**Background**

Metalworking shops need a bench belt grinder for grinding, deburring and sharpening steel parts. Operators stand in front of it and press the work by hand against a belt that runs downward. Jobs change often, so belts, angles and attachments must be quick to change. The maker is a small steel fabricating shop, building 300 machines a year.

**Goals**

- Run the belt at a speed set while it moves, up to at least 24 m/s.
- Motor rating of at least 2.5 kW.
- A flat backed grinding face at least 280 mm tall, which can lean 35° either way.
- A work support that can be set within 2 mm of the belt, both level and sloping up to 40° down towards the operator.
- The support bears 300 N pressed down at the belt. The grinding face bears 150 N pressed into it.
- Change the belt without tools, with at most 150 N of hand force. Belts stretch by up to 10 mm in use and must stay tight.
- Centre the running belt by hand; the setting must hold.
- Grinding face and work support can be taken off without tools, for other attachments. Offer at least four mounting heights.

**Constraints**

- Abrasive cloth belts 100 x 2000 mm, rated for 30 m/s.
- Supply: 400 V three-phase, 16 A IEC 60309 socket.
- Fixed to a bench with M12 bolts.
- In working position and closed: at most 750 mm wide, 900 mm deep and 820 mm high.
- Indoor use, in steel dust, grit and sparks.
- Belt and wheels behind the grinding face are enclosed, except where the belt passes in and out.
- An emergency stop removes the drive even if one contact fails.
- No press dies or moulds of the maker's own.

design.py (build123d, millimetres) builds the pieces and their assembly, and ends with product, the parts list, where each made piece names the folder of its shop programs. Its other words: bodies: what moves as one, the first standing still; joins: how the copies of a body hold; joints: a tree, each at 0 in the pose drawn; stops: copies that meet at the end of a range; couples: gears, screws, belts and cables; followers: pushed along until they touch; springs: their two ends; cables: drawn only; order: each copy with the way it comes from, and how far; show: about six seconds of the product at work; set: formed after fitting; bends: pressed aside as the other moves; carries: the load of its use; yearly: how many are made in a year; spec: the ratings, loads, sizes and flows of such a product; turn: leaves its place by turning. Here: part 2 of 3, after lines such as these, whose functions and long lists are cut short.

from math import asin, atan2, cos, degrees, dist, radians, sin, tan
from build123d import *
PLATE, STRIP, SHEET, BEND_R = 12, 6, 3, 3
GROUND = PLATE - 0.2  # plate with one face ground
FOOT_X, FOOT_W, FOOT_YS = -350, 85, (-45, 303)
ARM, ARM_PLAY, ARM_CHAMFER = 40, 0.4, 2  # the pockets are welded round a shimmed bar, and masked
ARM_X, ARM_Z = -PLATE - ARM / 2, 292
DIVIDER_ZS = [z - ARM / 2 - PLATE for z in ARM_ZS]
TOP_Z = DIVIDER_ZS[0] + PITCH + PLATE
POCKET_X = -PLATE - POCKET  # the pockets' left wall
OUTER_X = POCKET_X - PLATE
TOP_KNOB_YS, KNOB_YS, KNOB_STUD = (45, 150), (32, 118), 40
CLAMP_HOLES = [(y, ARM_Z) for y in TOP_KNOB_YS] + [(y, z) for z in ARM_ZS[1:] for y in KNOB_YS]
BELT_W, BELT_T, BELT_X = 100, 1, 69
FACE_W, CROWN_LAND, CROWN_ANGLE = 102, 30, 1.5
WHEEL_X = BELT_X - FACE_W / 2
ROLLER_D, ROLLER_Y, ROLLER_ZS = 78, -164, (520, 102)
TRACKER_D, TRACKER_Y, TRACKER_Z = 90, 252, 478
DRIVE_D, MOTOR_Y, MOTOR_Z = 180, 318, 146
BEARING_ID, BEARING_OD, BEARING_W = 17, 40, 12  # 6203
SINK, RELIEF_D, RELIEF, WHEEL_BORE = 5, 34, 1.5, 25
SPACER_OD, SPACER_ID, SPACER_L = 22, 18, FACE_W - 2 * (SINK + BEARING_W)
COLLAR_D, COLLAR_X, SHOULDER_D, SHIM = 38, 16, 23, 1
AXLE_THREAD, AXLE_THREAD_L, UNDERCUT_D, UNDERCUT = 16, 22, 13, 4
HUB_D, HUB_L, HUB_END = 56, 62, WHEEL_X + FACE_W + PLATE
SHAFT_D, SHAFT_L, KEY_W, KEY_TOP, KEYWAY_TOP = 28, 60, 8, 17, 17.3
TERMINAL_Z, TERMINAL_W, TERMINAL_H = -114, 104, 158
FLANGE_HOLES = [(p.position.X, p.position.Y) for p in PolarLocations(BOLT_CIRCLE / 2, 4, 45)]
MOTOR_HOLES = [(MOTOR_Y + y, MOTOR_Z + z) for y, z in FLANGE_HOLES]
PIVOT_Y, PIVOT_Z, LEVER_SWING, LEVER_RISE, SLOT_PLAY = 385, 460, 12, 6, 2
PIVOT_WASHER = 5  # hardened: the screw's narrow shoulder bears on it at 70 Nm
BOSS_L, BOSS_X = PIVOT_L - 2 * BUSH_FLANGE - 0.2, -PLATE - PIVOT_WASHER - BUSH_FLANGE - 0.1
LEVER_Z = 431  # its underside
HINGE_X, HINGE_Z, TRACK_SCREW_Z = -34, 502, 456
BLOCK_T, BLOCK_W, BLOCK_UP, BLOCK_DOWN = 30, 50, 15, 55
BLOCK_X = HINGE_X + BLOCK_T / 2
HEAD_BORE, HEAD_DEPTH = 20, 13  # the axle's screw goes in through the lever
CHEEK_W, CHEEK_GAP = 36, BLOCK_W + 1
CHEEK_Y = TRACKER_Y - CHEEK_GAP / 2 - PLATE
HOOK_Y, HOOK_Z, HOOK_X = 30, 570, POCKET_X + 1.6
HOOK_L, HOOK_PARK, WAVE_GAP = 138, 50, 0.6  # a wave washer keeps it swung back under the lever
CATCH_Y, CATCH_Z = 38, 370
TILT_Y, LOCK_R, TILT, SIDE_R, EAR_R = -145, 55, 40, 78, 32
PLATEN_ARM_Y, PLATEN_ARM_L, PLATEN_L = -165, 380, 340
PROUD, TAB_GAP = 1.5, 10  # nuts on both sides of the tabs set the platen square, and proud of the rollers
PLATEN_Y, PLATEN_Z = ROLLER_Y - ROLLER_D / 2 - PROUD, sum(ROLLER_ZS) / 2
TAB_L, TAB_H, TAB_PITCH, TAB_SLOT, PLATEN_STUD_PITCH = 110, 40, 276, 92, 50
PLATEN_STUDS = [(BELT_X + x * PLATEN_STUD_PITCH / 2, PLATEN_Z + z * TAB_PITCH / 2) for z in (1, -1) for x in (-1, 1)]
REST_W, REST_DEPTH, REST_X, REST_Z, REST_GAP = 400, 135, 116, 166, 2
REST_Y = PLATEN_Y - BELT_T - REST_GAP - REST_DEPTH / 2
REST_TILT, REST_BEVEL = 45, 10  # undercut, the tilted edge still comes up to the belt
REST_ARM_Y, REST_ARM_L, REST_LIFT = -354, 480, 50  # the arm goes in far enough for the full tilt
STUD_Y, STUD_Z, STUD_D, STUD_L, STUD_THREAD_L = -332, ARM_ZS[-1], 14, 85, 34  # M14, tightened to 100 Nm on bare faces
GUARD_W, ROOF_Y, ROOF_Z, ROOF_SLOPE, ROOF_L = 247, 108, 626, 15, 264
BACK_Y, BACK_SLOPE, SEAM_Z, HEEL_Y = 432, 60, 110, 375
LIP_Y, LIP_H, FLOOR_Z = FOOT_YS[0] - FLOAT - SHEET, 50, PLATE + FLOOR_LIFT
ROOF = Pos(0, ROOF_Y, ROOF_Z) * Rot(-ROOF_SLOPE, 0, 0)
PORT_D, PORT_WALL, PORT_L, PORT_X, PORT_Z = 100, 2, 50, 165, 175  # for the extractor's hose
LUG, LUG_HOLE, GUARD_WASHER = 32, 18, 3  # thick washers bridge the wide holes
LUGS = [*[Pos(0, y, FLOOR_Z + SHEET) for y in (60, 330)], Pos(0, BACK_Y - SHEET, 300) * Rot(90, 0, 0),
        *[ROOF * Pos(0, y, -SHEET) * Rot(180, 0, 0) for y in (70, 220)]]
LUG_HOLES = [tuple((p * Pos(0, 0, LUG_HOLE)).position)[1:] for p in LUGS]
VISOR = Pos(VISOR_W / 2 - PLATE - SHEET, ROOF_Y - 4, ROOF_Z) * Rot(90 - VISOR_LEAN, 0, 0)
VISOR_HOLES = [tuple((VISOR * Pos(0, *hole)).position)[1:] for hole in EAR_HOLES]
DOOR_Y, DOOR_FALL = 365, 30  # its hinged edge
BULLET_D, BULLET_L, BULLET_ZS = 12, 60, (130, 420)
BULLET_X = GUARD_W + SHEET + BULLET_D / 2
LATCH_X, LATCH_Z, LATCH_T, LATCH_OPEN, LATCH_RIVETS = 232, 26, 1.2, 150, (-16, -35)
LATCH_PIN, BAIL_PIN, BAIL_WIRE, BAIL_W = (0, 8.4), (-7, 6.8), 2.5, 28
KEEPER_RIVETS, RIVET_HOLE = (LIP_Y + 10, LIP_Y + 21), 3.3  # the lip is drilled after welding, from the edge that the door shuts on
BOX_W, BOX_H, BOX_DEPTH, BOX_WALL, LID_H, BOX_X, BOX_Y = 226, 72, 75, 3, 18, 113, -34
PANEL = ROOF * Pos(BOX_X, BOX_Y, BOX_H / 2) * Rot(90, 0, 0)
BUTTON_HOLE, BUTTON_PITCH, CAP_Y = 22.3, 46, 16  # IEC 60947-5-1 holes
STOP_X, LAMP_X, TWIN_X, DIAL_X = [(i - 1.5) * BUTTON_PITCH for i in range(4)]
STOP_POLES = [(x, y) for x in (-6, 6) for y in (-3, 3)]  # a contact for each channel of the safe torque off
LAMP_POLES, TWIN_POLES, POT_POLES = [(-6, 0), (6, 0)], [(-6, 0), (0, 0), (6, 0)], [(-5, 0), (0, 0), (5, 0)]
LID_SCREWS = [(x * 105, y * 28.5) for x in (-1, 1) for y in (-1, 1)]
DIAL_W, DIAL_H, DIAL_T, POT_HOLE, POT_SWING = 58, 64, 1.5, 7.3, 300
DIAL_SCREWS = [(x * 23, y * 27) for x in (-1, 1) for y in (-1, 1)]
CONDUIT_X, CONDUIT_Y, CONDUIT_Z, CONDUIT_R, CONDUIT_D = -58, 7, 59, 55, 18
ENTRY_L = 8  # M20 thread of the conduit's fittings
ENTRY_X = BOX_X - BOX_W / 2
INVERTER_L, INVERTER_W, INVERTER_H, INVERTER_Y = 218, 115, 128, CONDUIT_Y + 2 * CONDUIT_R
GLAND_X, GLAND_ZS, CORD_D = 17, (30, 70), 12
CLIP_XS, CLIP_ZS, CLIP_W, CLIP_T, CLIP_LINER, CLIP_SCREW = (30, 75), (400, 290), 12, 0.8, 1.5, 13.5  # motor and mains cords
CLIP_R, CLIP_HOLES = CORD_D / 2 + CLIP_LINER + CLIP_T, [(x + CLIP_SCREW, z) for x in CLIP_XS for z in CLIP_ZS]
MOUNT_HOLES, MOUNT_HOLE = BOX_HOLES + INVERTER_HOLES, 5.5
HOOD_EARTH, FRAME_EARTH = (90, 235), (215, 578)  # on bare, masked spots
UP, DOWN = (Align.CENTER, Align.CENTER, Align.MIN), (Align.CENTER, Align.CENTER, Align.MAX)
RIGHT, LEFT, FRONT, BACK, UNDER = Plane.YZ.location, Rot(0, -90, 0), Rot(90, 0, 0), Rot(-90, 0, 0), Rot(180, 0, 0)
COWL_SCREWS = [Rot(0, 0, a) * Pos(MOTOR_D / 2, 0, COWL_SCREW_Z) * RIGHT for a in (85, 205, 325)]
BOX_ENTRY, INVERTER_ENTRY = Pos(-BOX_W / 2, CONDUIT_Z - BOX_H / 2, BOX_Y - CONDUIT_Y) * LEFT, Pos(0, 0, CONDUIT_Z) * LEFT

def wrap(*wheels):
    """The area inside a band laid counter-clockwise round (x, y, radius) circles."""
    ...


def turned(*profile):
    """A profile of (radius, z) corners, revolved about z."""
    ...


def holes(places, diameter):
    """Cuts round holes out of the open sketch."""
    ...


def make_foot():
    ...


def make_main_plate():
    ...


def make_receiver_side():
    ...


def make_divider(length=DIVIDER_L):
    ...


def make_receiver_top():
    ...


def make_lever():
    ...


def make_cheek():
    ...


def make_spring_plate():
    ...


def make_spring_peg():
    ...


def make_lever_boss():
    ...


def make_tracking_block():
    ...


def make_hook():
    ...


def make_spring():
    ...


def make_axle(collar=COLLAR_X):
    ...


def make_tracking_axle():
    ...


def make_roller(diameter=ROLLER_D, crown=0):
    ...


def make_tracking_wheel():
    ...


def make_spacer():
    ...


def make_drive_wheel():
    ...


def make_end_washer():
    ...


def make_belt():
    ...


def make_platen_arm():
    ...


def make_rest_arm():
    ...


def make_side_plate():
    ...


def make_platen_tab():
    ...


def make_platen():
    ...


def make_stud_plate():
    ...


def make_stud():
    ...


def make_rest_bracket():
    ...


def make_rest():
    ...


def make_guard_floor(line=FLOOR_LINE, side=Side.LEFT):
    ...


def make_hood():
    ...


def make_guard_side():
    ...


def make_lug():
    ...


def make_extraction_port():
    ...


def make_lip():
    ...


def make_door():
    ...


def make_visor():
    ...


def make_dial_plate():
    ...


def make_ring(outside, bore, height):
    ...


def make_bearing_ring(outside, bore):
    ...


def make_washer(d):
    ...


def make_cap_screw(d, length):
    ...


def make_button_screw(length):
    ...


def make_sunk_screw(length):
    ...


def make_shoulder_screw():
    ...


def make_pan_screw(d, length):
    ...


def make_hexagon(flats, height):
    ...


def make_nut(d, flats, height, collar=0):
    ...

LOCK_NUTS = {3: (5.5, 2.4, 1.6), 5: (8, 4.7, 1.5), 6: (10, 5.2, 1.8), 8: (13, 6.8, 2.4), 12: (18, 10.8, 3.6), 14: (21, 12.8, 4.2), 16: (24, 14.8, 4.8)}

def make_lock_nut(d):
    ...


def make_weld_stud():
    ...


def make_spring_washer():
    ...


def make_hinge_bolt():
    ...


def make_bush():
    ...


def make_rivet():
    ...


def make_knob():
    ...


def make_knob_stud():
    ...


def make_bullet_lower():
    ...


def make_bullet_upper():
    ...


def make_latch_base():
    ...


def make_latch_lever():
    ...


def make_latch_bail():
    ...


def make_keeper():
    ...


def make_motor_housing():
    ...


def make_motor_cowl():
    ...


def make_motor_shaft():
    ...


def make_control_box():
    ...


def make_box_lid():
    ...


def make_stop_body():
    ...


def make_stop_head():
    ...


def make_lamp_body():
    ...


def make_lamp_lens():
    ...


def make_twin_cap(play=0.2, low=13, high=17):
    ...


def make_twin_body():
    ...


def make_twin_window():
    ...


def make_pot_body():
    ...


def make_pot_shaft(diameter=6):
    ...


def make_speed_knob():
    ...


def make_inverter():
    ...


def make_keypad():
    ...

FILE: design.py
def make_conduit():
    ends = ENTRY_X - CONDUIT_X - 15
    with BuildPart() as conduit:
        with BuildLine() as path:
            Line((ends, -CONDUIT_R), (0, -CONDUIT_R))
            CenterArc((0, 0), CONDUIT_R, 270, -180)
            Line((0, CONDUIT_R), (ends, CONDUIT_R))
        with BuildSketch(Plane.YZ.offset(ends)):
            with Locations((-CONDUIT_R, 0)):
                Circle(CONDUIT_D / 2)
                Circle(7, mode=Mode.SUBTRACT)
        sweep()
        ribs = [Pos(x, -CONDUIT_R) * RIGHT for x in range(0, 25, 5)] + [Rot(0, 0, a) * Pos(0, CONDUIT_R) * LEFT for a in range(2, 176, 5)]
        with Locations(*ribs):
            Torus(CONDUIT_D / 2, 1.6)
    return conduit.part


def make_conduit_sleeve():
    return turned((7, -ENTRY_L), (10, -ENTRY_L), (10, 0), (12, 0), (12, 35, 1), (CONDUIT_D / 2, 35), (CONDUIT_D / 2, 15), (7, 15))


def make_conduit_gland():
    end = ENTRY_X - CONDUIT_X - 1
    with BuildPart() as gland:
        add(turned((0, -ENTRY_L), (10, -ENTRY_L), (10, 0), (15, 0), (15, 28), (13, 34), (11.5, end), (0, end)))
        with Locations((0, 0, 10)):
            add(make_hexagon(31, 16))
        with Locations((0, 0, end)):
            CounterBoreHole(7, CONDUIT_D / 2, end - 15)
    return gland.part


def make_earth_tag():
    with BuildPart() as tag:
        with BuildSketch():
            add(wrap((0, 0, 6), (-12, 0, 2)))
            holes([(0, 0)], 6.4)
        extrude(amount=0.8)
        with Locations(Pos(-11, 0, 2.4) * LEFT):
            add(make_ring(4.6, 3, 10))
    return tag.part


def make_clip_band():
    with BuildPart() as band:
        with BuildSketch(Plane.XZ):
            Rectangle(CLIP_SCREW + CLIP_W / 2, 2 * CLIP_T, align=(Align.MIN, Align.MIN))  # both legs, drawn shut
            with Locations((0, CLIP_R)):
                Circle(CLIP_R)
                Circle(CLIP_R - CLIP_T, mode=Mode.SUBTRACT)
        extrude(amount=CLIP_W / 2, both=True)
        fillet(band.edges().filter_by(Axis.Z).group_by(Axis.X)[-1], 0.4 * CLIP_W)
        with Locations((CLIP_SCREW, 0)):
            Hole(2.65)
    return band.part


def make_clip_liner():
    return make_ring(CORD_D + 2 * CLIP_LINER, CORD_D, CLIP_W)


def make_plug():
    with BuildPart() as plug:  # IEC 60309, 16 A, four pins on a circle of 26.5
        add(turned((0, 0), (22.5, 0), (22.5, -37), (24.75, -37), (24.75, 0), (30, 0), (30, 10), (26, 12), (22, 60), (15, 66), (13, 88, 3), (0, 88)))
        with PolarLocations(13.25, 3, -90, 270):
            Cylinder(2.5, 36, align=DOWN)
        with Locations((-13.25, 0)):
            Cylinder(3.5, 37, align=DOWN)
    return plug.part


# ---------------------------------------------------------------- places

MOTOR = Pos(-PLATE, MOTOR_Y, MOTOR_Z) * RIGHT
IDLERS = [Pos(0, y, z) * RIGHT for y, z in [(ROLLER_Y, ROLLER_ZS[0]), (ROLLER_Y, ROLLER_ZS[1]), (TRACKER_Y, TRACKER_Z)]]
BEARINGS = [idler * Pos(0, 0, WHEEL_X + SINK + z) for idler in IDLERS for z in (0, BEARING_W + SPACER_L)]
KNOB_TIPS = [(ARM_X - ARM / 2, y, z) for y, z in CLAMP_HOLES if z in (ARM_Z, STUD_Z)] + [(BLOCK_X - BLOCK_T, TRACKER_Y, TRACK_SCREW_Z)]
KNOBS = [Pos(x - KNOB_STUD, y, z) * LEFT for x, y, z in KNOB_TIPS]
TAB_FRONT = PLATEN_Y + GROUND + TAB_GAP
TAB_BACK = TAB_FRONT + STRIP
LATCH = Pos(LATCH_X, LIP_Y, LATCH_Z) * FRONT
LATCH_PIVOT = LATCH * Pos(0, 0, LATCH_PIN[1])
LATCH_LEVER = LATCH_PIVOT * Rot(0, LATCH_OPEN, 0) * Pos(0, 0, -LATCH_PIN[1])
LATCH_BAIL = LATCH_LEVER * Pos(BAIL_PIN[0], 0, BAIL_PIN[1]) * Rot(0, -LATCH_OPEN, 0)
INVERTER = ROOF * Pos(ENTRY_X, INVERTER_Y)
EARTHS = [ROOF * Pos(*HOOD_EARTH), Pos(-PLATE, *FRAME_EARTH) * LEFT * Rot(0, 0, 180)]
CLIPS = [Pos(x, BACK_Y, z) * BACK for x in CLIP_XS for z in CLIP_ZS]
PLUG = Pos(150, 680, 30) * FRONT

if __name__ == "__main__":
    foot, divider, peg, cheek, bush, lug = make_foot(), make_divider(), make_spring_peg(), make_cheek(), make_bush(), make_lug()
    axle, roller, spacer, tab, knob, knob_stud = make_axle(), make_roller(), make_spacer(), make_platen_tab(), make_knob(), make_knob_stud()
    inner, outer = make_bearing_ring(24.4, BEARING_ID), make_bearing_ring(BEARING_OD, 24.8)
    washer5, washer8, washer12, cap = make_washer(5), make_washer(8), make_washer(12), make_twin_cap()
    mount_screw, mount_nut, guard_screw, guard_washer = make_pan_screw(5, 16), make_lock_nut(5), make_cap_screw(6, 16), make_ring(17, 6.4, GUARD_WASHER)
    assembly = Compound(children=[
        *[Pos(0, y) * foot for y in FOOT_YS],  # Foot
        Pos(-PLATE, 0) * RIGHT * make_main_plate(),  # Main plate-1
        Pos(OUTER_X, 0) * RIGHT * make_receiver_side(),  # Receiver side-1
        *[Pos(POCKET_X, 0, z) * divider for z in DIVIDER_ZS],  # Divider
        Pos(POCKET_X, 0, TOP_Z - PLATE) * make_receiver_top(),  # Receiver top-1
        Pos(HINGE_X, TRACKER_Y, TOP_Z) * peg,  # Spring peg-1
        *[place * knob for place in KNOBS],  # Knob
        *[place * knob_stud for place in KNOBS],  # Knob stud

        MOTOR * make_motor_housing(),  # Motor housing-1
        MOTOR * make_motor_cowl(),  # Motor cowl-1
        MOTOR * make_motor_shaft(),  # Motor shaft-1
        *[MOTOR * place * make_pan_screw(5, 8) for place in COWL_SCREWS],  # Cowl screw
        *[Pos(0, y, z) * RIGHT * make_cap_screw(8, 25) for y, z in MOTOR_HOLES],  # Motor screw
        Pos(WHEEL_X + FACE_W, MOTOR_Y, MOTOR_Z) * LEFT * make_drive_wheel(),  # Drive wheel-1
        MOTOR * Pos(0, 0, HUB_L) * make_end_washer(),  # End washer-1
        MOTOR * Pos(0, 0, HUB_L + STRIP) * make_cap_screw(10, 25),  # End screw-1

        Pos(OUTER_X, 0) * RIGHT * make_lever(),  # Lever-1
        *[Pos(HINGE_X, CHEEK_Y + PLATE + y, HINGE_Z) * FRONT * cheek for y in (0, CHEEK_GAP + PLATE)],  # Cheek
        Pos(HINGE_X, TRACKER_Y, LEVER_Z) * make_spring_plate(),  # Spring plate-1
        Pos(HINGE_X, TRACKER_Y, LEVER_Z) * UNDER * peg,  # Spring peg-2
        Pos(BOSS_X, PIVOT_Y, PIVOT_Z) * LEFT * make_lever_boss(),  # Lever boss-1
        Pos(BOSS_X, PIVOT_Y, PIVOT_Z) * RIGHT * bush,  # Bush-1
        Pos(BOSS_X - BOSS_L, PIVOT_Y, PIVOT_Z) * LEFT * bush,  # Bush-2
        Pos(-PLATE, PIVOT_Y, PIVOT_Z) * LEFT * make_ring(35, 13, PIVOT_WASHER),  # Pivot washer-1
        Pos(-PLATE - PIVOT_WASHER, PIVOT_Y, PIVOT_Z) * LEFT * make_shoulder_screw(),  # Pivot screw-1
        Pos(HINGE_X, TRACKER_Y, TOP_Z) * make_spring(),  # Spring-1
        Pos(HINGE_X, TRACKER_Y, HINGE_Z) * make_tracking_block(),  # Tracking block-1
        Pos(HINGE_X, CHEEK_Y, HINGE_Z) * FRONT * make_hinge_bolt(),  # Hinge bolt-1
        Pos(HINGE_X, 2 * TRACKER_Y - CHEEK_Y, HINGE_Z) * BACK * make_lock_nut(12),  # Lock nut-1
        Pos(HOOK_X, HOOK_Y, HOOK_Z) * RIGHT * Rot(0, 0, HOOK_PARK) * make_hook(),  # Hook-1
        Pos(HOOK_X + SHEET, HOOK_Y, HOOK_Z) * RIGHT * make_ring(16, 8.4, 0.5),  # Wave washer-1
        *[Pos(x, HOOK_Y, HOOK_Z) * RIGHT * washer8 for x in (POCKET_X, HOOK_X + SHEET + WAVE_GAP)],  # Small washer

        Pos(HOOK_X + SHEET + WAVE_GAP + 1.6, HOOK_Y, HOOK_Z) * RIGHT * make_cap_screw(8, 30),  # Hook screw-1
        Pos(OUTER_X, HOOK_Y, HOOK_Z) * LEFT * make_lock_nut(8),  # Hook nut-1
        Pos(HOOK_X - 1, CATCH_Y, CATCH_Z) * LEFT * make_cap_screw(10, 50),  # Catch screw-1
        Pos(-PLATE, CATCH_Y, CATCH_Z) * LEFT * make_nut(10, 16, 5),  # Catch nut-1

        *[idler * axle for idler in IDLERS[:2]],  # Axle
        IDLERS[2] * Pos(0, 0, BLOCK_X) * make_tracking_axle(),  # Tracking axle-1
        *[idler * Pos(0, 0, -PLATE) * UNDER * make_sunk_screw(30) for idler in IDLERS[:2]],  # Axle screw
        IDLERS[2] * Pos(0, 0, BLOCK_X - BLOCK_T + HEAD_DEPTH) * UNDER * make_cap_screw(12, 35),  # Tracking axle screw-1
        *[idler * Pos(0, 0, WHEEL_X) * roller for idler in IDLERS[:2]],  # Roller

        IDLERS[2] * Pos(0, 0, WHEEL_X) * make_tracking_wheel(),  # Tracking wheel-1
        *[place * inner for place in BEARINGS],  # Inner ring
        *[place * outer for place in BEARINGS],  # Outer ring
        *[place * Pos(0, 0, BEARING_W) * spacer for place in BEARINGS[::2]],  # Spacer
        *[place * Pos(0, 0, BEARING_W) * make_ring(24, BEARING_ID, SHIM) for place in BEARINGS[1::2]],  # Shim
        *[place * Pos(0, 0, BEARING_W + SHIM) * make_lock_nut(AXLE_THREAD) for place in BEARINGS[1::2]],  # Axle nut
        Pos(BELT_X, 0) * RIGHT * make_belt(),  # Belt-1

        Pos(ARM_X, PLATEN_ARM_Y, ARM_Z) * make_platen_arm(),  # Platen arm-1
        Pos(-PLATE, TILT_Y, ARM_Z) * RIGHT * make_side_plate(),  # Side plate-1
        *[Pos(0, TILT_Y + y, ARM_Z) * RIGHT * washer12 for y in (0, LOCK_R)],  # Washer
        *[Pos(2.5, TILT_Y + y, ARM_Z) * RIGHT * make_cap_screw(12, 40) for y in (0, LOCK_R)],  # Tilt screw
        *[Pos(0, TAB_BACK, PLATEN_Z + z) * FRONT * tab for z in (TAB_PITCH / 2, -TAB_PITCH / 2)],  # Platen tab
        Pos(BELT_X, PLATEN_Y + GROUND, PLATEN_Z) * FRONT * make_platen(),  # Platen-1
        *[Pos(x, PLATEN_Y + GROUND, z) * BACK * make_weld_stud() for x, z in PLATEN_STUDS],  # Platen stud
        *[Pos(x, TAB_FRONT - 1.6, z) * FRONT * make_nut(8, 13, 4) for x, z in PLATEN_STUDS],  # Setting nut
        *[Pos(x, y, z) * BACK * washer8 for y in (TAB_FRONT - 1.6, TAB_BACK) for x, z in PLATEN_STUDS],  # Small washer
        *[Pos(x, TAB_BACK + 1.6, z) * BACK * make_lock_nut(8) for x, z in PLATEN_STUDS],  # Platen nut

        Pos(ARM_X, REST_ARM_Y, STUD_Z) * make_rest_arm(),  # Rest arm-1
        Pos(ARM_X - ARM / 2 - STRIP, STUD_Y, STUD_Z) * RIGHT * make_stud_plate(),  # Stud plate-1
        Pos(ARM_X - ARM / 2 - STRIP, STUD_Y, STUD_Z) * RIGHT * make_stud(),  # Stud-1
        Pos(-PLATE, STUD_Y, STUD_Z) * RIGHT * make_rest_bracket(),  # Rest bracket-1
        Pos(REST_X, REST_Y, REST_Z) * make_rest(),  # Rest-1
        Pos(0, STUD_Y, STUD_Z) * RIGHT * make_washer(STUD_D),  # Rest washer-1
        Pos(2.5, STUD_Y, STUD_Z) * RIGHT * make_lock_nut(STUD_D),  # Rest nut-1

        make_guard_floor(),  # Guard floor-1
        make_hood(),  # Hood-1
        Pos(GUARD_W, 0) * RIGHT * make_guard_side(),  # Guard side-1
        Pos(0, LIP_Y + SHEET) * FRONT * make_lip(),  # Lip-1
        Pos(PORT_X, BACK_Y, PORT_Z) * BACK * make_extraction_port(),  # Extraction port-1
        *[place * RIGHT * lug for place in LUGS],  # Lug
        *[Pos(SHEET, y, z) * RIGHT * guard_washer for y, z in LUG_HOLES],  # Guard washer
        *[Pos(SHEET + GUARD_WASHER, y, z) * RIGHT * guard_screw for y, z in LUG_HOLES],  # Guard screw
        VISOR * make_visor(),  # Visor-1
        *[Pos(-PLATE - SHEET, y, z) * LEFT * guard_screw for y, z in VISOR_HOLES],  # Guard screw
        *[Pos(x, y, z) * RIGHT * guard_washer for x in (GUARD_W + 2 * SHEET, GUARD_W - GUARD_WASHER) for y, z in VISOR_HOLES],  # Guard washer
        *[Pos(GUARD_W + 2 * SHEET + GUARD_WASHER, y, z) * RIGHT * make_button_screw(25) for y, z in VISOR_HOLES],  # Visor screw
        *[Pos(GUARD_W - GUARD_WASHER, y, z) * LEFT * make_lock_nut(6) for y, z in VISOR_HOLES],  # Guard nut
        Pos(GUARD_W, 0) * RIGHT * make_door(),  # Door-1
        *[Pos(BULLET_X, DOOR_Y, z) * make_bullet_lower() for z in BULLET_ZS],  # Hinge pin
        *[Pos(BULLET_X, DOOR_Y, z) * make_ring(BULLET_D - 1, 7.2, 1) for z in BULLET_ZS],  # Hinge ring
        *[Pos(BULLET_X, DOOR_Y, z) * make_bullet_upper() for z in BULLET_ZS],  # Hinge socket
        LATCH * make_latch_base(),  # Latch base-1
        LATCH_LEVER * make_latch_lever(),  # Latch lever-1
        LATCH_BAIL * make_latch_bail(),  # Latch bail-1
        Pos(GUARD_W + SHEET, 0, LATCH_Z) * RIGHT * make_keeper(),  # Keeper-1
        *[LATCH * Pos(x, 0, LATCH_T) * make_rivet() for x in LATCH_RIVETS],  # Rivet
        *[Pos(GUARD_W + SHEET + LATCH_T, y, LATCH_Z) * RIGHT * make_rivet() for y in KEEPER_RIVETS],  # Rivet

        PANEL * make_control_box(),  # Control box-1
        PANEL * make_box_lid(),  # Box lid-1
        *[PANEL * Pos(x, y, -4) * make_pan_screw(4, 25) for x, y in LID_SCREWS],  # Lid screw
        *[ROOF * Pos(x, y, -SHEET) * UNDER * mount_screw for x, y in MOUNT_HOLES],  # Mounting screw
        *[ROOF * Pos(x, y, BOX_WALL) * washer5 for x, y in MOUNT_HOLES],  # Mounting washer
        *[ROOF * Pos(x, y, BOX_WALL + 1) * mount_nut for x, y in MOUNT_HOLES],  # Mounting nut
        PANEL * Pos(STOP_X, 0) * make_stop_body(),  # Emergency stop body-1
        PANEL * Pos(STOP_X, 0) * make_stop_head(),  # Emergency stop head-1
        PANEL * Pos(LAMP_X, 0) * make_lamp_body(),  # Lamp body-1
        PANEL * Pos(LAMP_X, 0) * make_lamp_lens(),  # Lamp lens-1
        PANEL * Pos(TWIN_X, 0) * make_twin_body(),  # Twin button body-1
        PANEL * Pos(TWIN_X, 0, 14) * make_twin_window(),  # Twin button window-1
        PANEL * Pos(TWIN_X, CAP_Y) * cap,  # Stop button-1
        PANEL * Pos(TWIN_X, -CAP_Y) * Rot(0, 0, 180) * cap,  # Start button-1
        *[PANEL * Pos(x, 0, -BOX_WALL) * UNDER * make_nut(22, 26, 5) for x in (STOP_X, LAMP_X, TWIN_X)],  # Panel nut
        PANEL * Pos(DIAL_X, 0) * make_dial_plate(),  # Dial plate-1
        *[PANEL * Pos(DIAL_X + x, y, DIAL_T) * make_pan_screw(3, 10) for x, y in DIAL_SCREWS],  # Dial screw
        *[PANEL * Pos(DIAL_X + x, y, -BOX_WALL) * UNDER * make_lock_nut(3) for x, y in DIAL_SCREWS],  # Dial nut
        PANEL * Pos(DIAL_X, 0) * make_pot_body(),  # Potentiometer body-1
        PANEL * Pos(DIAL_X, 0) * make_pot_shaft(),  # Potentiometer shaft-1
        PANEL * Pos(DIAL_X, 0, DIAL_T) * make_nut(7, 10, 2.5),  # Potentiometer nut-1
        PANEL * Pos(DIAL_X, 0) * make_speed_knob(),  # Speed knob-1
        INVERTER * make_inverter(),  # Inverter-1
        INVERTER * Pos(168, -20, INVERTER_H) * make_keypad(),  # Inverter keypad-1
        ROOF * Pos(ENTRY_X, CONDUIT_Y, CONDUIT_Z) * LEFT * make_conduit_sleeve(),  # Conduit sleeve-1
        ROOF * Pos(ENTRY_X, INVERTER_Y, CONDUIT_Z) * LEFT * make_conduit_gland(),  # Conduit gland-1
        ROOF * Pos(CONDUIT_X, CONDUIT_Y + CONDUIT_R, CONDUIT_Z) * make_conduit(),  # Conduit-1
        *[place * make_earth_tag() for place in EARTHS],  # Earth tag
        EARTHS[1] * Pos(0, 0, 0.8) * make_spring_washer(),  # Spring washer-1
        *[place * Pos(0, 0, z) * make_button_screw(12) for place, z in zip(EARTHS, (0.8, 2.4))],  # Earth screw
        ROOF * Pos(*HOOD_EARTH, -SHEET) * UNDER * make_lock_nut(6),  # Guard nut-3
        *[place * make_clip_band() for place in CLIPS],  # Clip band
        *[place * Pos(0, CLIP_W / 2, CLIP_R) * FRONT * make_clip_liner() for place in CLIPS],  # Clip liner
        *[place * Pos(CLIP_SCREW, 0, 2 * CLIP_T) * mount_screw for place in CLIPS],  # Mounting screw
        *[place * Pos(CLIP_SCREW, 0, -SHEET) * UNDER * mount_nut for place in CLIPS],  # Mounting nut
        PLUG * make_plug(),  # Mains plug-1
    ])


# ---------------------------------------------------------------- product

def copies(name, *numbers):
    return [f"{name}-{n}" for n in numbers]


def ones(*names):
    return [f"{name}-1" for name in names]


def point(place, *local):
    return list((place * Pos(*local)).position)


def way(place, *local):
    return list((place * Pos(*local)).position - place.position)


def made(name, finish, material="mild steel S235"):
    return {name: {"folder": name.lower().replace(" ", "_"), "material": material, "finish": finish}}


def unit(sold_as, material, finish, grams, *threads):
    return {"bought": sold_as, "material": material, "finish": finish, "grams": grams, "threads": list(threads)}


def thread(male, d, pitch, start, end, place=Location()):
    return {"male": male, "d": d, "pitch": pitch, "from": point(place, 0, 0, start), "to": point(place, 0, 0, end)}


def tall_nut(d, pitch, grams):
    return unit(f"nylon-insert lock nut M{d}, ISO 7040, class 8", "steel", ZINC, grams, thread(False, d, pitch, 0, LOCK_NUTS[d][1]))


def put(what, side=None, travel=0, **more):
    return {"put": what, **({"from": side, "travel": travel} if side else {}), **more}


def joint(name, kind, on, at, axis, span=None, **more):
    return {"name": name, "type": kind, "on": on, "moves": name, "at": list(at), "axis": axis, **({"range": span} if span else {}), **more}


def cable(d, finish, *stations):
    return {"d": d, "finish": finish, "through": [["frame", point(place, *at), way(place, *heading)] for place, at, heading in stations]}


BLUE, DEEP_BLUE, ZINC, BLACK = "#0c3f86 paint", "#123573 paint", "zinc steel", "black plastic"
MOTOR_UNIT = "IEC induction motor 100L B14, 3 kW, 2880 rpm, 400 V in star"
INVERTER_UNIT = ("frequency inverter 400 V three-phase 3 kW, IP54, with two-channel safe torque off (STO), 24 V control power supply, fuse, "
                 "outside heat sink and fan, earth terminal and cable glands")
BOX_UNIT = "push-button enclosure, 4 holes of 22.3 mm, entry M20"
STOP_UNIT = "emergency stop button 22 mm, 44 mm head, twist release, 2 NC"
LAMP_UNIT = "signal lamp 22 mm, LED, 24 V, amber"
TWIN_UNIT = "twin push button switch 22 mm, 1 NO + 1 NC"
POT_UNIT = "rotary potentiometer 16 mm, 10k linear, D shaft, locating tab, rear lugs"
KNOB_UNIT, LATCH_UNIT = "star knob 63, M10x40 stud", "corner toggle latch 70 x 28, spring wire bail, 500 N"
CLIP_UNIT = "rubber-lined cable clamp DIN 3016, 12 mm, for M5"
HINGE_UNIT, BEARING_UNIT = "weld-on barrel hinge 12 x 60, lift-off", "ball bearing 6203-2RS C4, 17 x 40 x 12"
M22 = thread(True, 22, 1.5, -15, 0)
X, Y, Z, NX, NY, NZ = [1, 0, 0], [0, 1, 0], [0, 0, 1], [-1, 0, 0], [0, -1, 0], [0, 0, -1]
OUT, IN, ABOVE, BELOW = way(PANEL, *Z), way(PANEL, *NZ), way(ROOF, *Z), way(ROOF, *NZ)
DOOR_SWING = 180 + 2 * degrees(atan2(BULLET_D / 2, BACK_Y - DOOR_Y))
PLATEN_SLIDE, PLATEN_DRAW = -TILT_Y - SIDE_R, PLATEN_ARM_L + PLATEN_ARM_Y
TRACK_RANGE, HOOK_RANGE, REST_DIP, HOOKED = [-7.4, 3.5], [-263, 77], -25, 10
REST_OUT = {"clamp 3": 180, "clamp 4": 180, "rest arm": PLATEN_DRAW}  # the rest is taken out of the platen's way
REST_EDGE = Vector(0, REST_Y + REST_DEPTH / 2 - STUD_Y, REST_Z + REST_BEVEL - STUD_Z).rotate(Axis.X, REST_TILT)
REST_PUSH = PLATEN_Y - BELT_T - STUD_Y - REST_EDGE.Y  # the arm's travel that brings the tilted rest to the belt


def control_wire(n, x, y, depth):
    """From a terminal behind the panel, through the conduit, to the inverter."""
    side, up = 4 * cos(radians(30 * n)), CONDUIT_Z + 4 * sin(radians(30 * n))
    return cable(1.6, "red plastic", (PANEL, (x, y, depth), NZ), (PANEL, (x - 14, 14, -58), NX), (PANEL, (STOP_X - 24, 18, -50), NX),
                 (ROOF, (ENTRY_X + 6, CONDUIT_Y + side, up), NX), (ROOF, (CONDUIT_X, CONDUIT_Y + side, up), NX),
                 (ROOF, (CONDUIT_X - CONDUIT_R + side, CONDUIT_Y + CONDUIT_R, up), Y),
                 (ROOF, (CONDUIT_X, INVERTER_Y - side, up), X), (ROOF, (ENTRY_X + 25, INVERTER_Y - side, up), X))


TERMINALS = [(at + x, y, depth) for at, poles, depth in [(STOP_X, STOP_POLES, -45), (LAMP_X, LAMP_POLES, -45), (TWIN_X, TWIN_POLES, -45),
                                                         (DIAL_X, POT_POLES, -15)] for x, y in poles]
WORLD = Location()


def idler_steps(n, wheel):
    """A wheel with its bearings and spacer."""
    bearing = lambda i: [f"Inner ring-{i}", f"Outer ring-{i}"]
    return {"group": f"idler {n}", "steps": [put([wheel]), put(bearing(2 * n - 1), NX, 25), put([f"Spacer-{n}"], X, 95), put(bearing(2 * n), X, 25)]}


def on_axle(n, axle):
    return [axle, *copies("Inner ring", 2 * n - 1, 2 * n), f"Spacer-{n}", f"Shim-{n}", f"Axle nut-{n}"]


product = {
    "name": "Bench belt grinder 100 x 2000",
    "yearly": 300,
    "pieces": {
        **{k: v for name in ("Foot", "Main plate", "Receiver side", "Divider", "Receiver top", "Spring peg", "Lever", "Cheek", "Spring plate",
                             "Lever boss", "Tracking block", "Rest bracket", "Guard floor", "Hood", "Guard side",
                             "Extraction port", "Lip", "Lug", "Visor", "Door")
           for k, v in made(name, BLUE).items()},
        **made("Side plate", ZINC), **made("Platen tab", ZINC), **made("Hook", ZINC), **made("End washer", ZINC, "structural steel S355"),
        **made("Platen arm", "steel"), **made("Rest arm", "steel"), **made("Stud plate", "steel"), **made("Stud", "steel", "alloy steel 42CrMo4"),
        **made("Rest", "steel"),  # only its top is bare: edges and underside are blue
        **made("Platen", "steel", "wear steel 450 HB"), **made("Spring", "steel", "spring steel"), **made("Spacer", "steel"),
        **made("Axle", "steel", "steel C45"), **made("Tracking axle", "steel", "steel C45"),
        **made("Roller", "aluminium", "aluminium 6061-T6"), **made("Tracking wheel", "aluminium", "aluminium 6061-T6"),
        **made("Drive wheel", "aluminium", "aluminium A356"), **made("Dial plate", "aluminium", "aluminium 5052-H32"),
        **{name: {"bought": size, "finish": ZINC} for name, size in {  # motor, end, pivot, axle and guard screws are set with thread locker
            "Motor screw": "ISO4762 M8x25", "End screw": "ISO4762 M10x25", "Hook screw": "ISO4762 M8x30", "Catch screw": "ISO4762 M10x50",
            "Tilt screw": "ISO4762 M12x40", "Guard screw": "ISO4762 M6x16", "Visor screw": "ISO7380 M6x25",
            "Earth screw": "ISO7380 M6x12", "Axle screw": "ISO10642 M12x30", "Tracking axle screw": "ISO4762 M12x35",
            "Lid screw": "ISO7045 M4x25", "Mounting screw": "ISO7045 M5x16", "Cowl screw": "ISO7045 M5x8", "Dial screw": "ISO7045 M3x10",
            "Platen nut": "ISO7040 M8", "Setting nut": "ISO4035 M8", "Hook nut": "ISO7040 M8", "Guard nut": "ISO7040 M6",
            "Mounting nut": "ISO7040 M5", "Dial nut": "ISO10511 M3", "Catch nut": "ISO4035 M10", "Wave washer": "DIN137 M8",
            "Mounting washer": "ISO7089 M5", "Small washer": "ISO7089 M8", "Washer": "ISO7089 M12", "Rest washer": "ISO7089 M14"}.items()},
        "Lock nut": tall_nut(12, 1.75, 17), "Rest nut": tall_nut(STUD_D, 2, 26), "Axle nut": tall_nut(AXLE_THREAD, 2, 38),
        "Guard washer": unit("thick washer DIN 7349, 6.4 x 17 x 3", "zinc steel", ZINC, 4.6),
        "Pivot washer": unit("hardened washer DIN 6340, 13 x 35 x 5", "hardened steel", "blackened steel", 32),
        "Spring washer": unit("spring lock washer M6, DIN 127 B, 6.1 x 11.8 x 1.6", "zinc steel", ZINC, 0.9),
        "Platen stud": unit("weld stud M8 x 30, ISO 13918 PT, steel 4.8, copper plated", "mild steel S235", "copper plated steel", 10,
                            thread(True, 8, 1.25, 2, 30)),
        "Inner ring": unit(BEARING_UNIT, "bearing steel 100Cr6", "steel", 20),
        "Outer ring": unit(BEARING_UNIT, "bearing steel 100Cr6", "steel", 45),
        "Belt": unit("abrasive cloth belt 100 x 2000, grit 60", "fabric", "#c41e2e fabric", 220),
        "Knob": unit(KNOB_UNIT, "PA6-GF30", BLACK, 55),
        "Knob stud": unit(KNOB_UNIT, "steel", ZINC, 35, thread(True, 10, 1.5, 0, -KNOB_STUD)),

        "Motor housing": unit(MOTOR_UNIT, "aluminium", DEEP_BLUE, 22000, *[thread(False, 8, 1.25, 0, -15, Pos(*hole)) for hole in FLANGE_HOLES],
                              *[thread(False, 5, 0.8, -1.7, -11.7, place) for place in COWL_SCREWS]),
        "Motor cowl": unit(MOTOR_UNIT, "mild steel", DEEP_BLUE, 900),
        "Motor shaft": unit(MOTOR_UNIT, "steel C45", "steel", 2500, thread(False, 10, 1.5, SHAFT_L, SHAFT_L - 22)),
        "Shim": unit("shim ring 17 x 24 x 1, steel, DIN 988", "steel", "steel", 2),
        "Bush": unit("flanged sintered bush 16 x 22 x 16, flange 28 x 3", "sintered bronze", "bronze", 24),
        "Pivot screw": unit("shoulder screw 16 x 50, M12, ISO 7379, 12.9", "alloy steel 12.9", "blackened steel", 125, thread(True, 12, 1.75, -4, -18)),
        "Hinge bolt": unit("hexagon bolt with shank M12x100, ISO 4014", "steel 8.8", ZINC, 105, thread(True, 12, 1.75, -70, -100)),
        "Hinge pin": unit(HINGE_UNIT, "mild steel S235", BLUE, 32),
        "Hinge ring": unit(HINGE_UNIT, "brass", "brass", 0.5),
        "Hinge socket": unit(HINGE_UNIT, "mild steel S235", BLUE, 19),
        "Latch base": unit(LATCH_UNIT, "steel", ZINC, 9),
        "Latch lever": unit(LATCH_UNIT, "steel", ZINC, 12),
        "Latch bail": unit(LATCH_UNIT, "spring steel", ZINC, 4),
        "Keeper": unit("catch plate for corner toggle latch 70", "steel", ZINC, 4),
        "Rivet": {**unit("open-end blind rivet 3.2 x 8, ISO 15977", "aluminium", "aluminium", 0.2), "set": True},

        "Control box": unit(BOX_UNIT, "ABS V0", "#dcdce0 plastic", 160, thread(False, 20, 1.5, 0, -ENTRY_L, BOX_ENTRY),
                            *[thread(False, 4, 0.7, -LID_H, -LID_H - 12, Pos(*screw)) for screw in LID_SCREWS]),
        "Box lid": unit("lid of " + BOX_UNIT, "ABS V0", "#dcdce0 plastic", 90),
        "Emergency stop body": unit(STOP_UNIT, "PA6", BLACK, 30, M22),
        "Emergency stop head": unit(STOP_UNIT, "PA6", "#d63c3c plastic", 16),
        "Lamp body": unit(LAMP_UNIT, "PA6", BLACK, 14, M22),
        "Lamp lens": unit(LAMP_UNIT, "PC", "#f59a00 plastic", 4),
        "Twin button body": unit(TWIN_UNIT, "PA6", BLACK, 45, M22),
        "Twin button window": unit(TWIN_UNIT, "PC", "#8a6414 plastic", 1),
        "Stop button": unit(TWIN_UNIT, "PA6", "#b8282c plastic", 2),
        "Start button": unit(TWIN_UNIT, "PA6", "#12875a plastic", 2),
        "Panel nut": unit("panel nut M22x1.5", "PA6", BLACK, 2, thread(False, 22, 1.5, 0, 5)),
        "Potentiometer body": unit(POT_UNIT, "steel", ZINC, 7, thread(True, 7, 0.75, 0, 7)),
        "Potentiometer shaft": unit(POT_UNIT, "aluminium", "aluminium", 2),
        "Potentiometer nut": unit("panel nut M7x0.75", "brass", "nickel", 1, thread(False, 7, 0.75, 0, 2.5)),
        "Speed knob": unit("control knob for shaft 6 mm D, 16 x 17, with spring insert", "ABS", BLACK, 2),
        "Inverter": unit(INVERTER_UNIT, "PC-ABS V0", "#2a2a2c plastic", 1900, thread(False, 20, 1.5, 0, -ENTRY_L - 1, INVERTER_ENTRY)),
        "Inverter keypad": unit(INVERTER_UNIT, "PC", "grey plastic", 40),
        "Conduit": unit("flexible steel conduit 18 mm", "galvanised steel", ZINC, 60),
        "Conduit sleeve": unit("push-in conduit fitting M20 for 18 mm", "PA6", BLACK, 9, thread(True, 20, 1.5, -ENTRY_L, 0)),
        "Conduit gland": unit("conduit gland M20 for 18 mm, with sleeve", "PA6", BLACK, 22, thread(True, 20, 1.5, -ENTRY_L, 0)),
        "Earth tag": unit("crimp ring terminal M6 for the earth wire", "copper", "tin", 1),
        "Clip band": unit(CLIP_UNIT, "zinc steel", ZINC, 6),
        "Clip liner": unit(CLIP_UNIT, "rubber", "black rubber", 1.3),
        "Mains plug": unit("industrial mains plug IEC 60309, 3P + earth, 400 V 16 A, with cord grip, cord 4 x 2.5 mm2", "PA6", "red plastic", 130),
    },
    "bodies": {
        "frame": ["Main plate-1"],
        "motor": ones("Motor shaft", "Drive wheel", "End washer", "End screw"),
        "lever": [*ones("Lever", "Spring plate", "Lever boss", "Hinge bolt", "Lock nut", "Hook screw", "Hook nut", "Wave washer"), "Spring peg-2",
                  "Spring-1",  # it stands between frame and lever, fast to neither
                  *copies("Cheek", 1, 2), *copies("Bush", 1, 2), *copies("Small washer", 1, 2)],
        "hook": ["Hook-1"],
        "tracking knob": ["Knob-5", "Knob stud-5"],
        "tracking": [*ones("Tracking block", "Tracking axle screw"), *on_axle(3, "Tracking axle-1")],
        "tracking wheel": ["Tracking wheel-1", *copies("Outer ring", 5, 6)],
        **{f"clamp {n}": [f"Knob-{n}", f"Knob stud-{n}"] for n in (1, 2, 3, 4)},
        "platen arm": ["Platen arm-1", *copies("Tilt screw", 1, 2), *copies("Washer", 1, 2)],
        "platen": [*ones("Side plate", "Platen"), *copies("Platen tab", 1, 2), *copies("Small washer", *range(3, 11)),
                   *[copy for name in ("Platen stud", "Setting nut", "Platen nut") for copy in copies(name, 1, 2, 3, 4)],
                   *copies("Axle screw", 1, 2), *on_axle(1, "Axle-1"), *on_axle(2, "Axle-2")],
        "upper roller": ["Roller-1", *copies("Outer ring", 1, 2)],
        "lower roller": ["Roller-2", *copies("Outer ring", 3, 4)],
        "rest arm": ones("Rest arm", "Stud plate", "Stud", "Rest washer", "Rest nut"),
        "rest": ones("Rest bracket", "Rest"),
        "door": [*ones("Door", "Keeper"), *copies("Hinge socket", 1, 2), *copies("Rivet", 3, 4)],
        "latch": ["Latch lever-1"],
        "bail": ["Latch bail-1"],
        "emergency stop": ["Emergency stop head-1"],
        "start": ["Start button-1"],
        "stop": ["Stop button-1"],
        "speed": ones("Potentiometer shaft", "Speed knob"),
    },
    "joins": [
        *[[a, b, "weld"] for a, others in {  # MIG
            "Main plate-1": [*copies("Foot", 1, 2), *copies("Divider", 1, 2, 3, 4, 5), "Receiver top-1"],
            "Receiver side-1": ["Foot-1", *copies("Divider", 1, 2, 3, 4, 5), "Receiver top-1"],
            "Receiver top-1": ["Spring peg-1"],
            "Lever-1": [*copies("Cheek", 1, 2), *ones("Spring plate", "Lever boss")],
            "Spring plate-1": ["Spring peg-2", *copies("Cheek", 1, 2)],
            "Side plate-1": copies("Platen tab", 1, 2),
            "Stud plate-1": ones("Stud", "Rest arm"),
            "Rest-1": ["Rest bracket-1"],
            "Guard floor-1": [*ones("Hood", "Guard side", "Lip"), *copies("Lug", 1, 2)],
            "Hood-1": [*ones("Guard side", "Extraction port"), *copies("Lug", 3, 4, 5)],
            "Guard side-1": copies("Hinge pin", 1, 2),
            "Door-1": copies("Hinge socket", 1, 2)}.items() for b in others],
        *[[stud, "Platen-1", "weld"] for stud in copies("Platen stud", 1, 2, 3, 4)],  # with a stud gun
        *[[f"Outer ring-{n + 1}", ("Roller-1", "Roller-2", "Tracking wheel-1")[n // 2], "press"] for n in range(6)],
        *[[bush, "Lever boss-1", "press"] for bush in copies("Bush", 1, 2)],
        ["Speed knob-1", "Potentiometer shaft-1", "press"],
        *[["Conduit-1", end, "press"] for end in ones("Conduit sleeve", "Conduit gland")],  # the fittings' claws grip its ribs
    ],
    "joints": [
        joint("motor", "hinge", "frame", (0, MOTOR_Y, MOTOR_Z), X),
        joint("lever", "hinge", "frame", (HINGE_X, PIVOT_Y, PIVOT_Z), X, [-LEVER_RISE, LEVER_SWING], holds_by=ones("Tracking wheel", "Belt")),
        joint("hook", "hinge", "lever", (HOOK_X, HOOK_Y, HOOK_Z), X, HOOK_RANGE, holds_by=ones("Wave washer", "Hook")),
        joint("tracking knob", "screw", "lever", KNOB_TIPS[4], X, [-360 * (PLATE + 4) / 1.5, 1280], pitch=1.5, comes_out=True),
        joint("tracking", "hinge", "lever", (HINGE_X, TRACKER_Y, HINGE_Z), Y, TRACK_RANGE),
        joint("tracking wheel", "hinge", "tracking", (BELT_X, TRACKER_Y, TRACKER_Z), X),
        *[joint(f"clamp {n + 1}", "screw", "frame", KNOB_TIPS[n], NX, [0, 360 * (PLATE + 1) / 1.5], pitch=1.5, comes_out=True) for n in range(4)],
        joint("platen arm", "slide", "frame", (ARM_X, 0, ARM_Z), Y, [-PLATEN_DRAW, PLATEN_SLIDE],  # it tightens the belt, and without one pulls out
              after={"clamp 1": 180, "clamp 2": 180, **REST_OUT}, holds_by=["Knob stud-1", "Platen arm-1"], comes_out=True),
        joint("platen", "hinge", "platen arm", (0, TILT_Y, ARM_Z), X, [-TILT, TILT],  # both tilt screws are slackened first
              after=REST_OUT, holds_by=["Washer-2", "Side plate-1"]),
        joint("upper roller", "hinge", "platen", (BELT_X, ROLLER_Y, ROLLER_ZS[0]), X),
        joint("lower roller", "hinge", "platen", (BELT_X, ROLLER_Y, ROLLER_ZS[1]), X),
        joint("rest arm", "slide", "frame", (ARM_X, 0, STUD_Z), NY, [-REST_PUSH, REST_ARM_L + REST_ARM_Y],
              after={"clamp 3": 180, "clamp 4": 180, "rest.turn": REST_TILT}, holds_by=["Knob stud-3", "Rest arm-1"], comes_out=True),
        joint("rest", "turn-slide", "rest arm", (0, STUD_Y, STUD_Z), Z, {"slide": [0, REST_LIFT], "turn": [REST_DIP, REST_TILT]}, about=X,
              after={"clamp 3": 180, "clamp 4": 180, "rest arm": 40},  # its nut is slackened first; no stop ends the working range of 45
              holds_by=ones("Rest washer", "Rest bracket")),
        joint("door", "hinge", "frame", (BULLET_X, DOOR_Y, BULLET_ZS[0]), Z, [0, DOOR_SWING], lifts_off=True, after={"latch": -90}),
        joint("latch", "hinge", "frame", point(LATCH_PIVOT, 0, 0, 0), Z, [-LATCH_OPEN, 0]),
        joint("bail", "hinge", "latch", point(LATCH_BAIL, 0, 0, 0), Z, slack=True),
        joint("emergency stop", "slide", "frame", point(PANEL, STOP_X, 0, 0), IN, [0, 5]),
        joint("start", "slide", "frame", point(PANEL, TWIN_X, -CAP_Y, 0), IN, [0, 3]),
        joint("stop", "slide", "frame", point(PANEL, TWIN_X, CAP_Y, 0), IN, [0, 3]),
        joint("speed", "hinge", "frame", point(PANEL, DIAL_X, 0, 0), IN, [-POT_SWING / 2, POT_SWING / 2]),
    ],
    "stops": [{"joint": name, "at": at, "between": pair} for name, at, pair in [
        ("lever", -LEVER_RISE, ones("Tracking axle", "Main plate")), ("lever", LEVER_SWING, ones("Tracking axle", "Main plate")),
        ("tracking", TRACK_RANGE[0], ones("Tracking block", "Main plate")), ("tracking", TRACK_RANGE[1], ones("Tracking block", "Lever")),
        ("platen arm", PLATEN_SLIDE, ones("Side plate", "Main plate")),
        ("platen", -TILT, ["Side plate-1", "Tilt screw-2"]), ("platen", TILT, ["Side plate-1", "Tilt screw-2"]),
        ("rest arm", -REST_PUSH, ones("Rest", "Belt")), ("rest.turn", REST_DIP, ones("Rest", "Rest arm")),
        ("rest.slide", 0, ones("Rest bracket", "Stud")), ("rest.slide", REST_LIFT, ones("Rest bracket", "Stud")),
        ("latch", -LATCH_OPEN, ones("Latch lever", "Lip")), ("door", 0, ones("Door", "Guard floor")), ("door", DOOR_SWING, ones("Door", "Guard side"))]],
    "couples": [{"follows": name, "drive": "motor", "between": [wheel, "Drive wheel-1"], "belt": "Belt-1"}
                for name, wheel in [("upper roller", "Roller-1"), ("lower roller", "Roller-2"), ("tracking wheel", "Tracking wheel-1")]],
    "followers": [{"joint": "tracking", "between": ["Tracking block-1", "Knob stud-5"], "toward": 1}],
    "bends": [["Belt-1", copy] for copy in [*ones("Tracking wheel", "Platen"), *copies("Roller", 1, 2)]],
    "springs": [{"copy": "Spring-1", "from": ["frame", [HINGE_X, TRACKER_Y, TOP_Z]], "to": ["lever", [HINGE_X, TRACKER_Y, LEVER_Z]]}],
    "cables": [
        cable(CORD_D, "black rubber", (PLUG, (0, 0, 88), Z), (WORLD, (100, 490, 70), [0, -0.5, 1]),  # mains
              *[(clip, (0, 0, CLIP_R), NY) for clip in CLIPS[:1:-1]], (WORLD, (55, 420, 540), [0, -0.5, 1]),
              (INVERTER, (GLAND_X, INVERTER_W / 2 + 50, GLAND_ZS[1]), NY), (INVERTER, (GLAND_X, INVERTER_W / 2 - 13, GLAND_ZS[1]), NY)),
        cable(CORD_D, "black rubber", (INVERTER, (GLAND_X, INVERTER_W / 2 - 13, GLAND_ZS[0]), Y),  # motor
              (INVERTER, (GLAND_X, INVERTER_W / 2 + 50, GLAND_ZS[0]), Y), (WORLD, (25, 415, 520), [0, 0.5, -1]),
              *[(clip, (0, 0, CLIP_R), Y) for clip in CLIPS[:2]], (WORLD, (-30, 455, 235), NX),
              (MOTOR, (TERMINAL_W / 2 + 40, 118, TERMINAL_Z), NX), (MOTOR, (TERMINAL_W / 2 - 13, 118, TERMINAL_Z), NX)),
        *[cable(3, "#7fb52a plastic", (tag, (-12, 0, 2.4), NX), (tag, (-30, 0, 3), NX), *via,  # earths of hood and frame
                (INVERTER, (x, INVERTER_W / 2 + 15, 8), NY), (INVERTER, (x, INVERTER_W / 2, 8), NY))
          for tag, x, via in zip(EARTHS, (32, 24), ([], [(INVERTER, (-14, INVERTER_W / 2, 10), Y)]))],
        *[control_wire(n, *terminal) for n, terminal in enumerate(TERMINALS)],
    ],
    "order": [
        put(["Main plate-1"]), put(copies("Divider", 1, 2, 3, 4, 5), NX, 20),
        {"group": "top", "steps": [put(["Receiver top-1"]), put(["Spring peg-1"], Z, 15)]}, put(["@top"], NX, 20),
        put(["Receiver side-1"], NX, 20), put(copies("Foot", 1, 2), NZ, 10),
        {"group": "guard", "steps": [
            put(["Guard floor-1"]), put(["Hood-1"], Z, 10), put(copies("Lug", 1, 2, 3, 4, 5), NX, 10), put(["Lip-1"], NY, 10),
            put(["Extraction port-1"], Y, 10),
            put(["Guard side-1"], X, 10), put(copies("Hinge pin", 1, 2), X, 10), put(copies("Hinge ring", 1, 2), Z, 25),
            put(ones("Latch base", "Latch lever", "Latch bail"), NY, 10), put(copies("Rivet", 1, 2), NY, 10),
            put(ones("Inverter", "Inverter keypad"), ABOVE, 10), put(copies("Mounting screw", 5, 6, 7, 8), BELOW, 20),
            put(copies("Mounting washer", 5, 6, 7, 8), ABOVE, 15), put(copies("Mounting nut", 5, 6, 7, 8), ABOVE, 15),
            put(["Earth tag-1"], ABOVE, 10), put(["Earth screw-1"], ABOVE, 15), put(["Guard nut-3"], BELOW, 15),
            *[put([f"Clip band-{n}", f"Clip liner-{n}"], Y, 10) for n in (1, 2, 3, 4)],
            put(copies("Mounting screw", 9, 10, 11, 12), Y, 20), put(copies("Mounting nut", 9, 10, 11, 12), NY, 15),
            put(["Control box-1"], ABOVE, 10), put(copies("Mounting screw", 1, 2, 3, 4), BELOW, 20),
            *[put(copies(name, 1, 2, 3, 4), path=[way(ROOF, 0, 0, 15), way(ROOF, 0, -80, 0)]) for name in ("Mounting washer", "Mounting nut")]]},
        put(["@guard"], X, 260),
        *[put(copies(name, *numbers), X, travel) for name in ("Guard washer", "Guard screw") for numbers, travel in [((1, 2), 260), ((3, 4, 5), 20)]],
        put(["Earth tag-2"], NX, 10), put(["Spring washer-1"], NX, 10), put(["Earth screw-2"], NX, 15),
        {"group": "motor", "steps": [put(ones("Motor housing", "Motor cowl", "Motor shaft")),
                                     *[put([f"Cowl screw-{n}"], way(MOTOR * place, *Z), 10) for n, place in enumerate(COWL_SCREWS, 1)]]},
        put(["@motor"], NX, 120), put(copies("Motor screw", 1, 2, 3, 4), X, 30),
        put(["Drive wheel-1"], path=[[70, 0, 0], [0, -60, 0], [200, 0, 0]]), put(["End washer-1"], X, 80), put(["End screw-1"], X, 80),
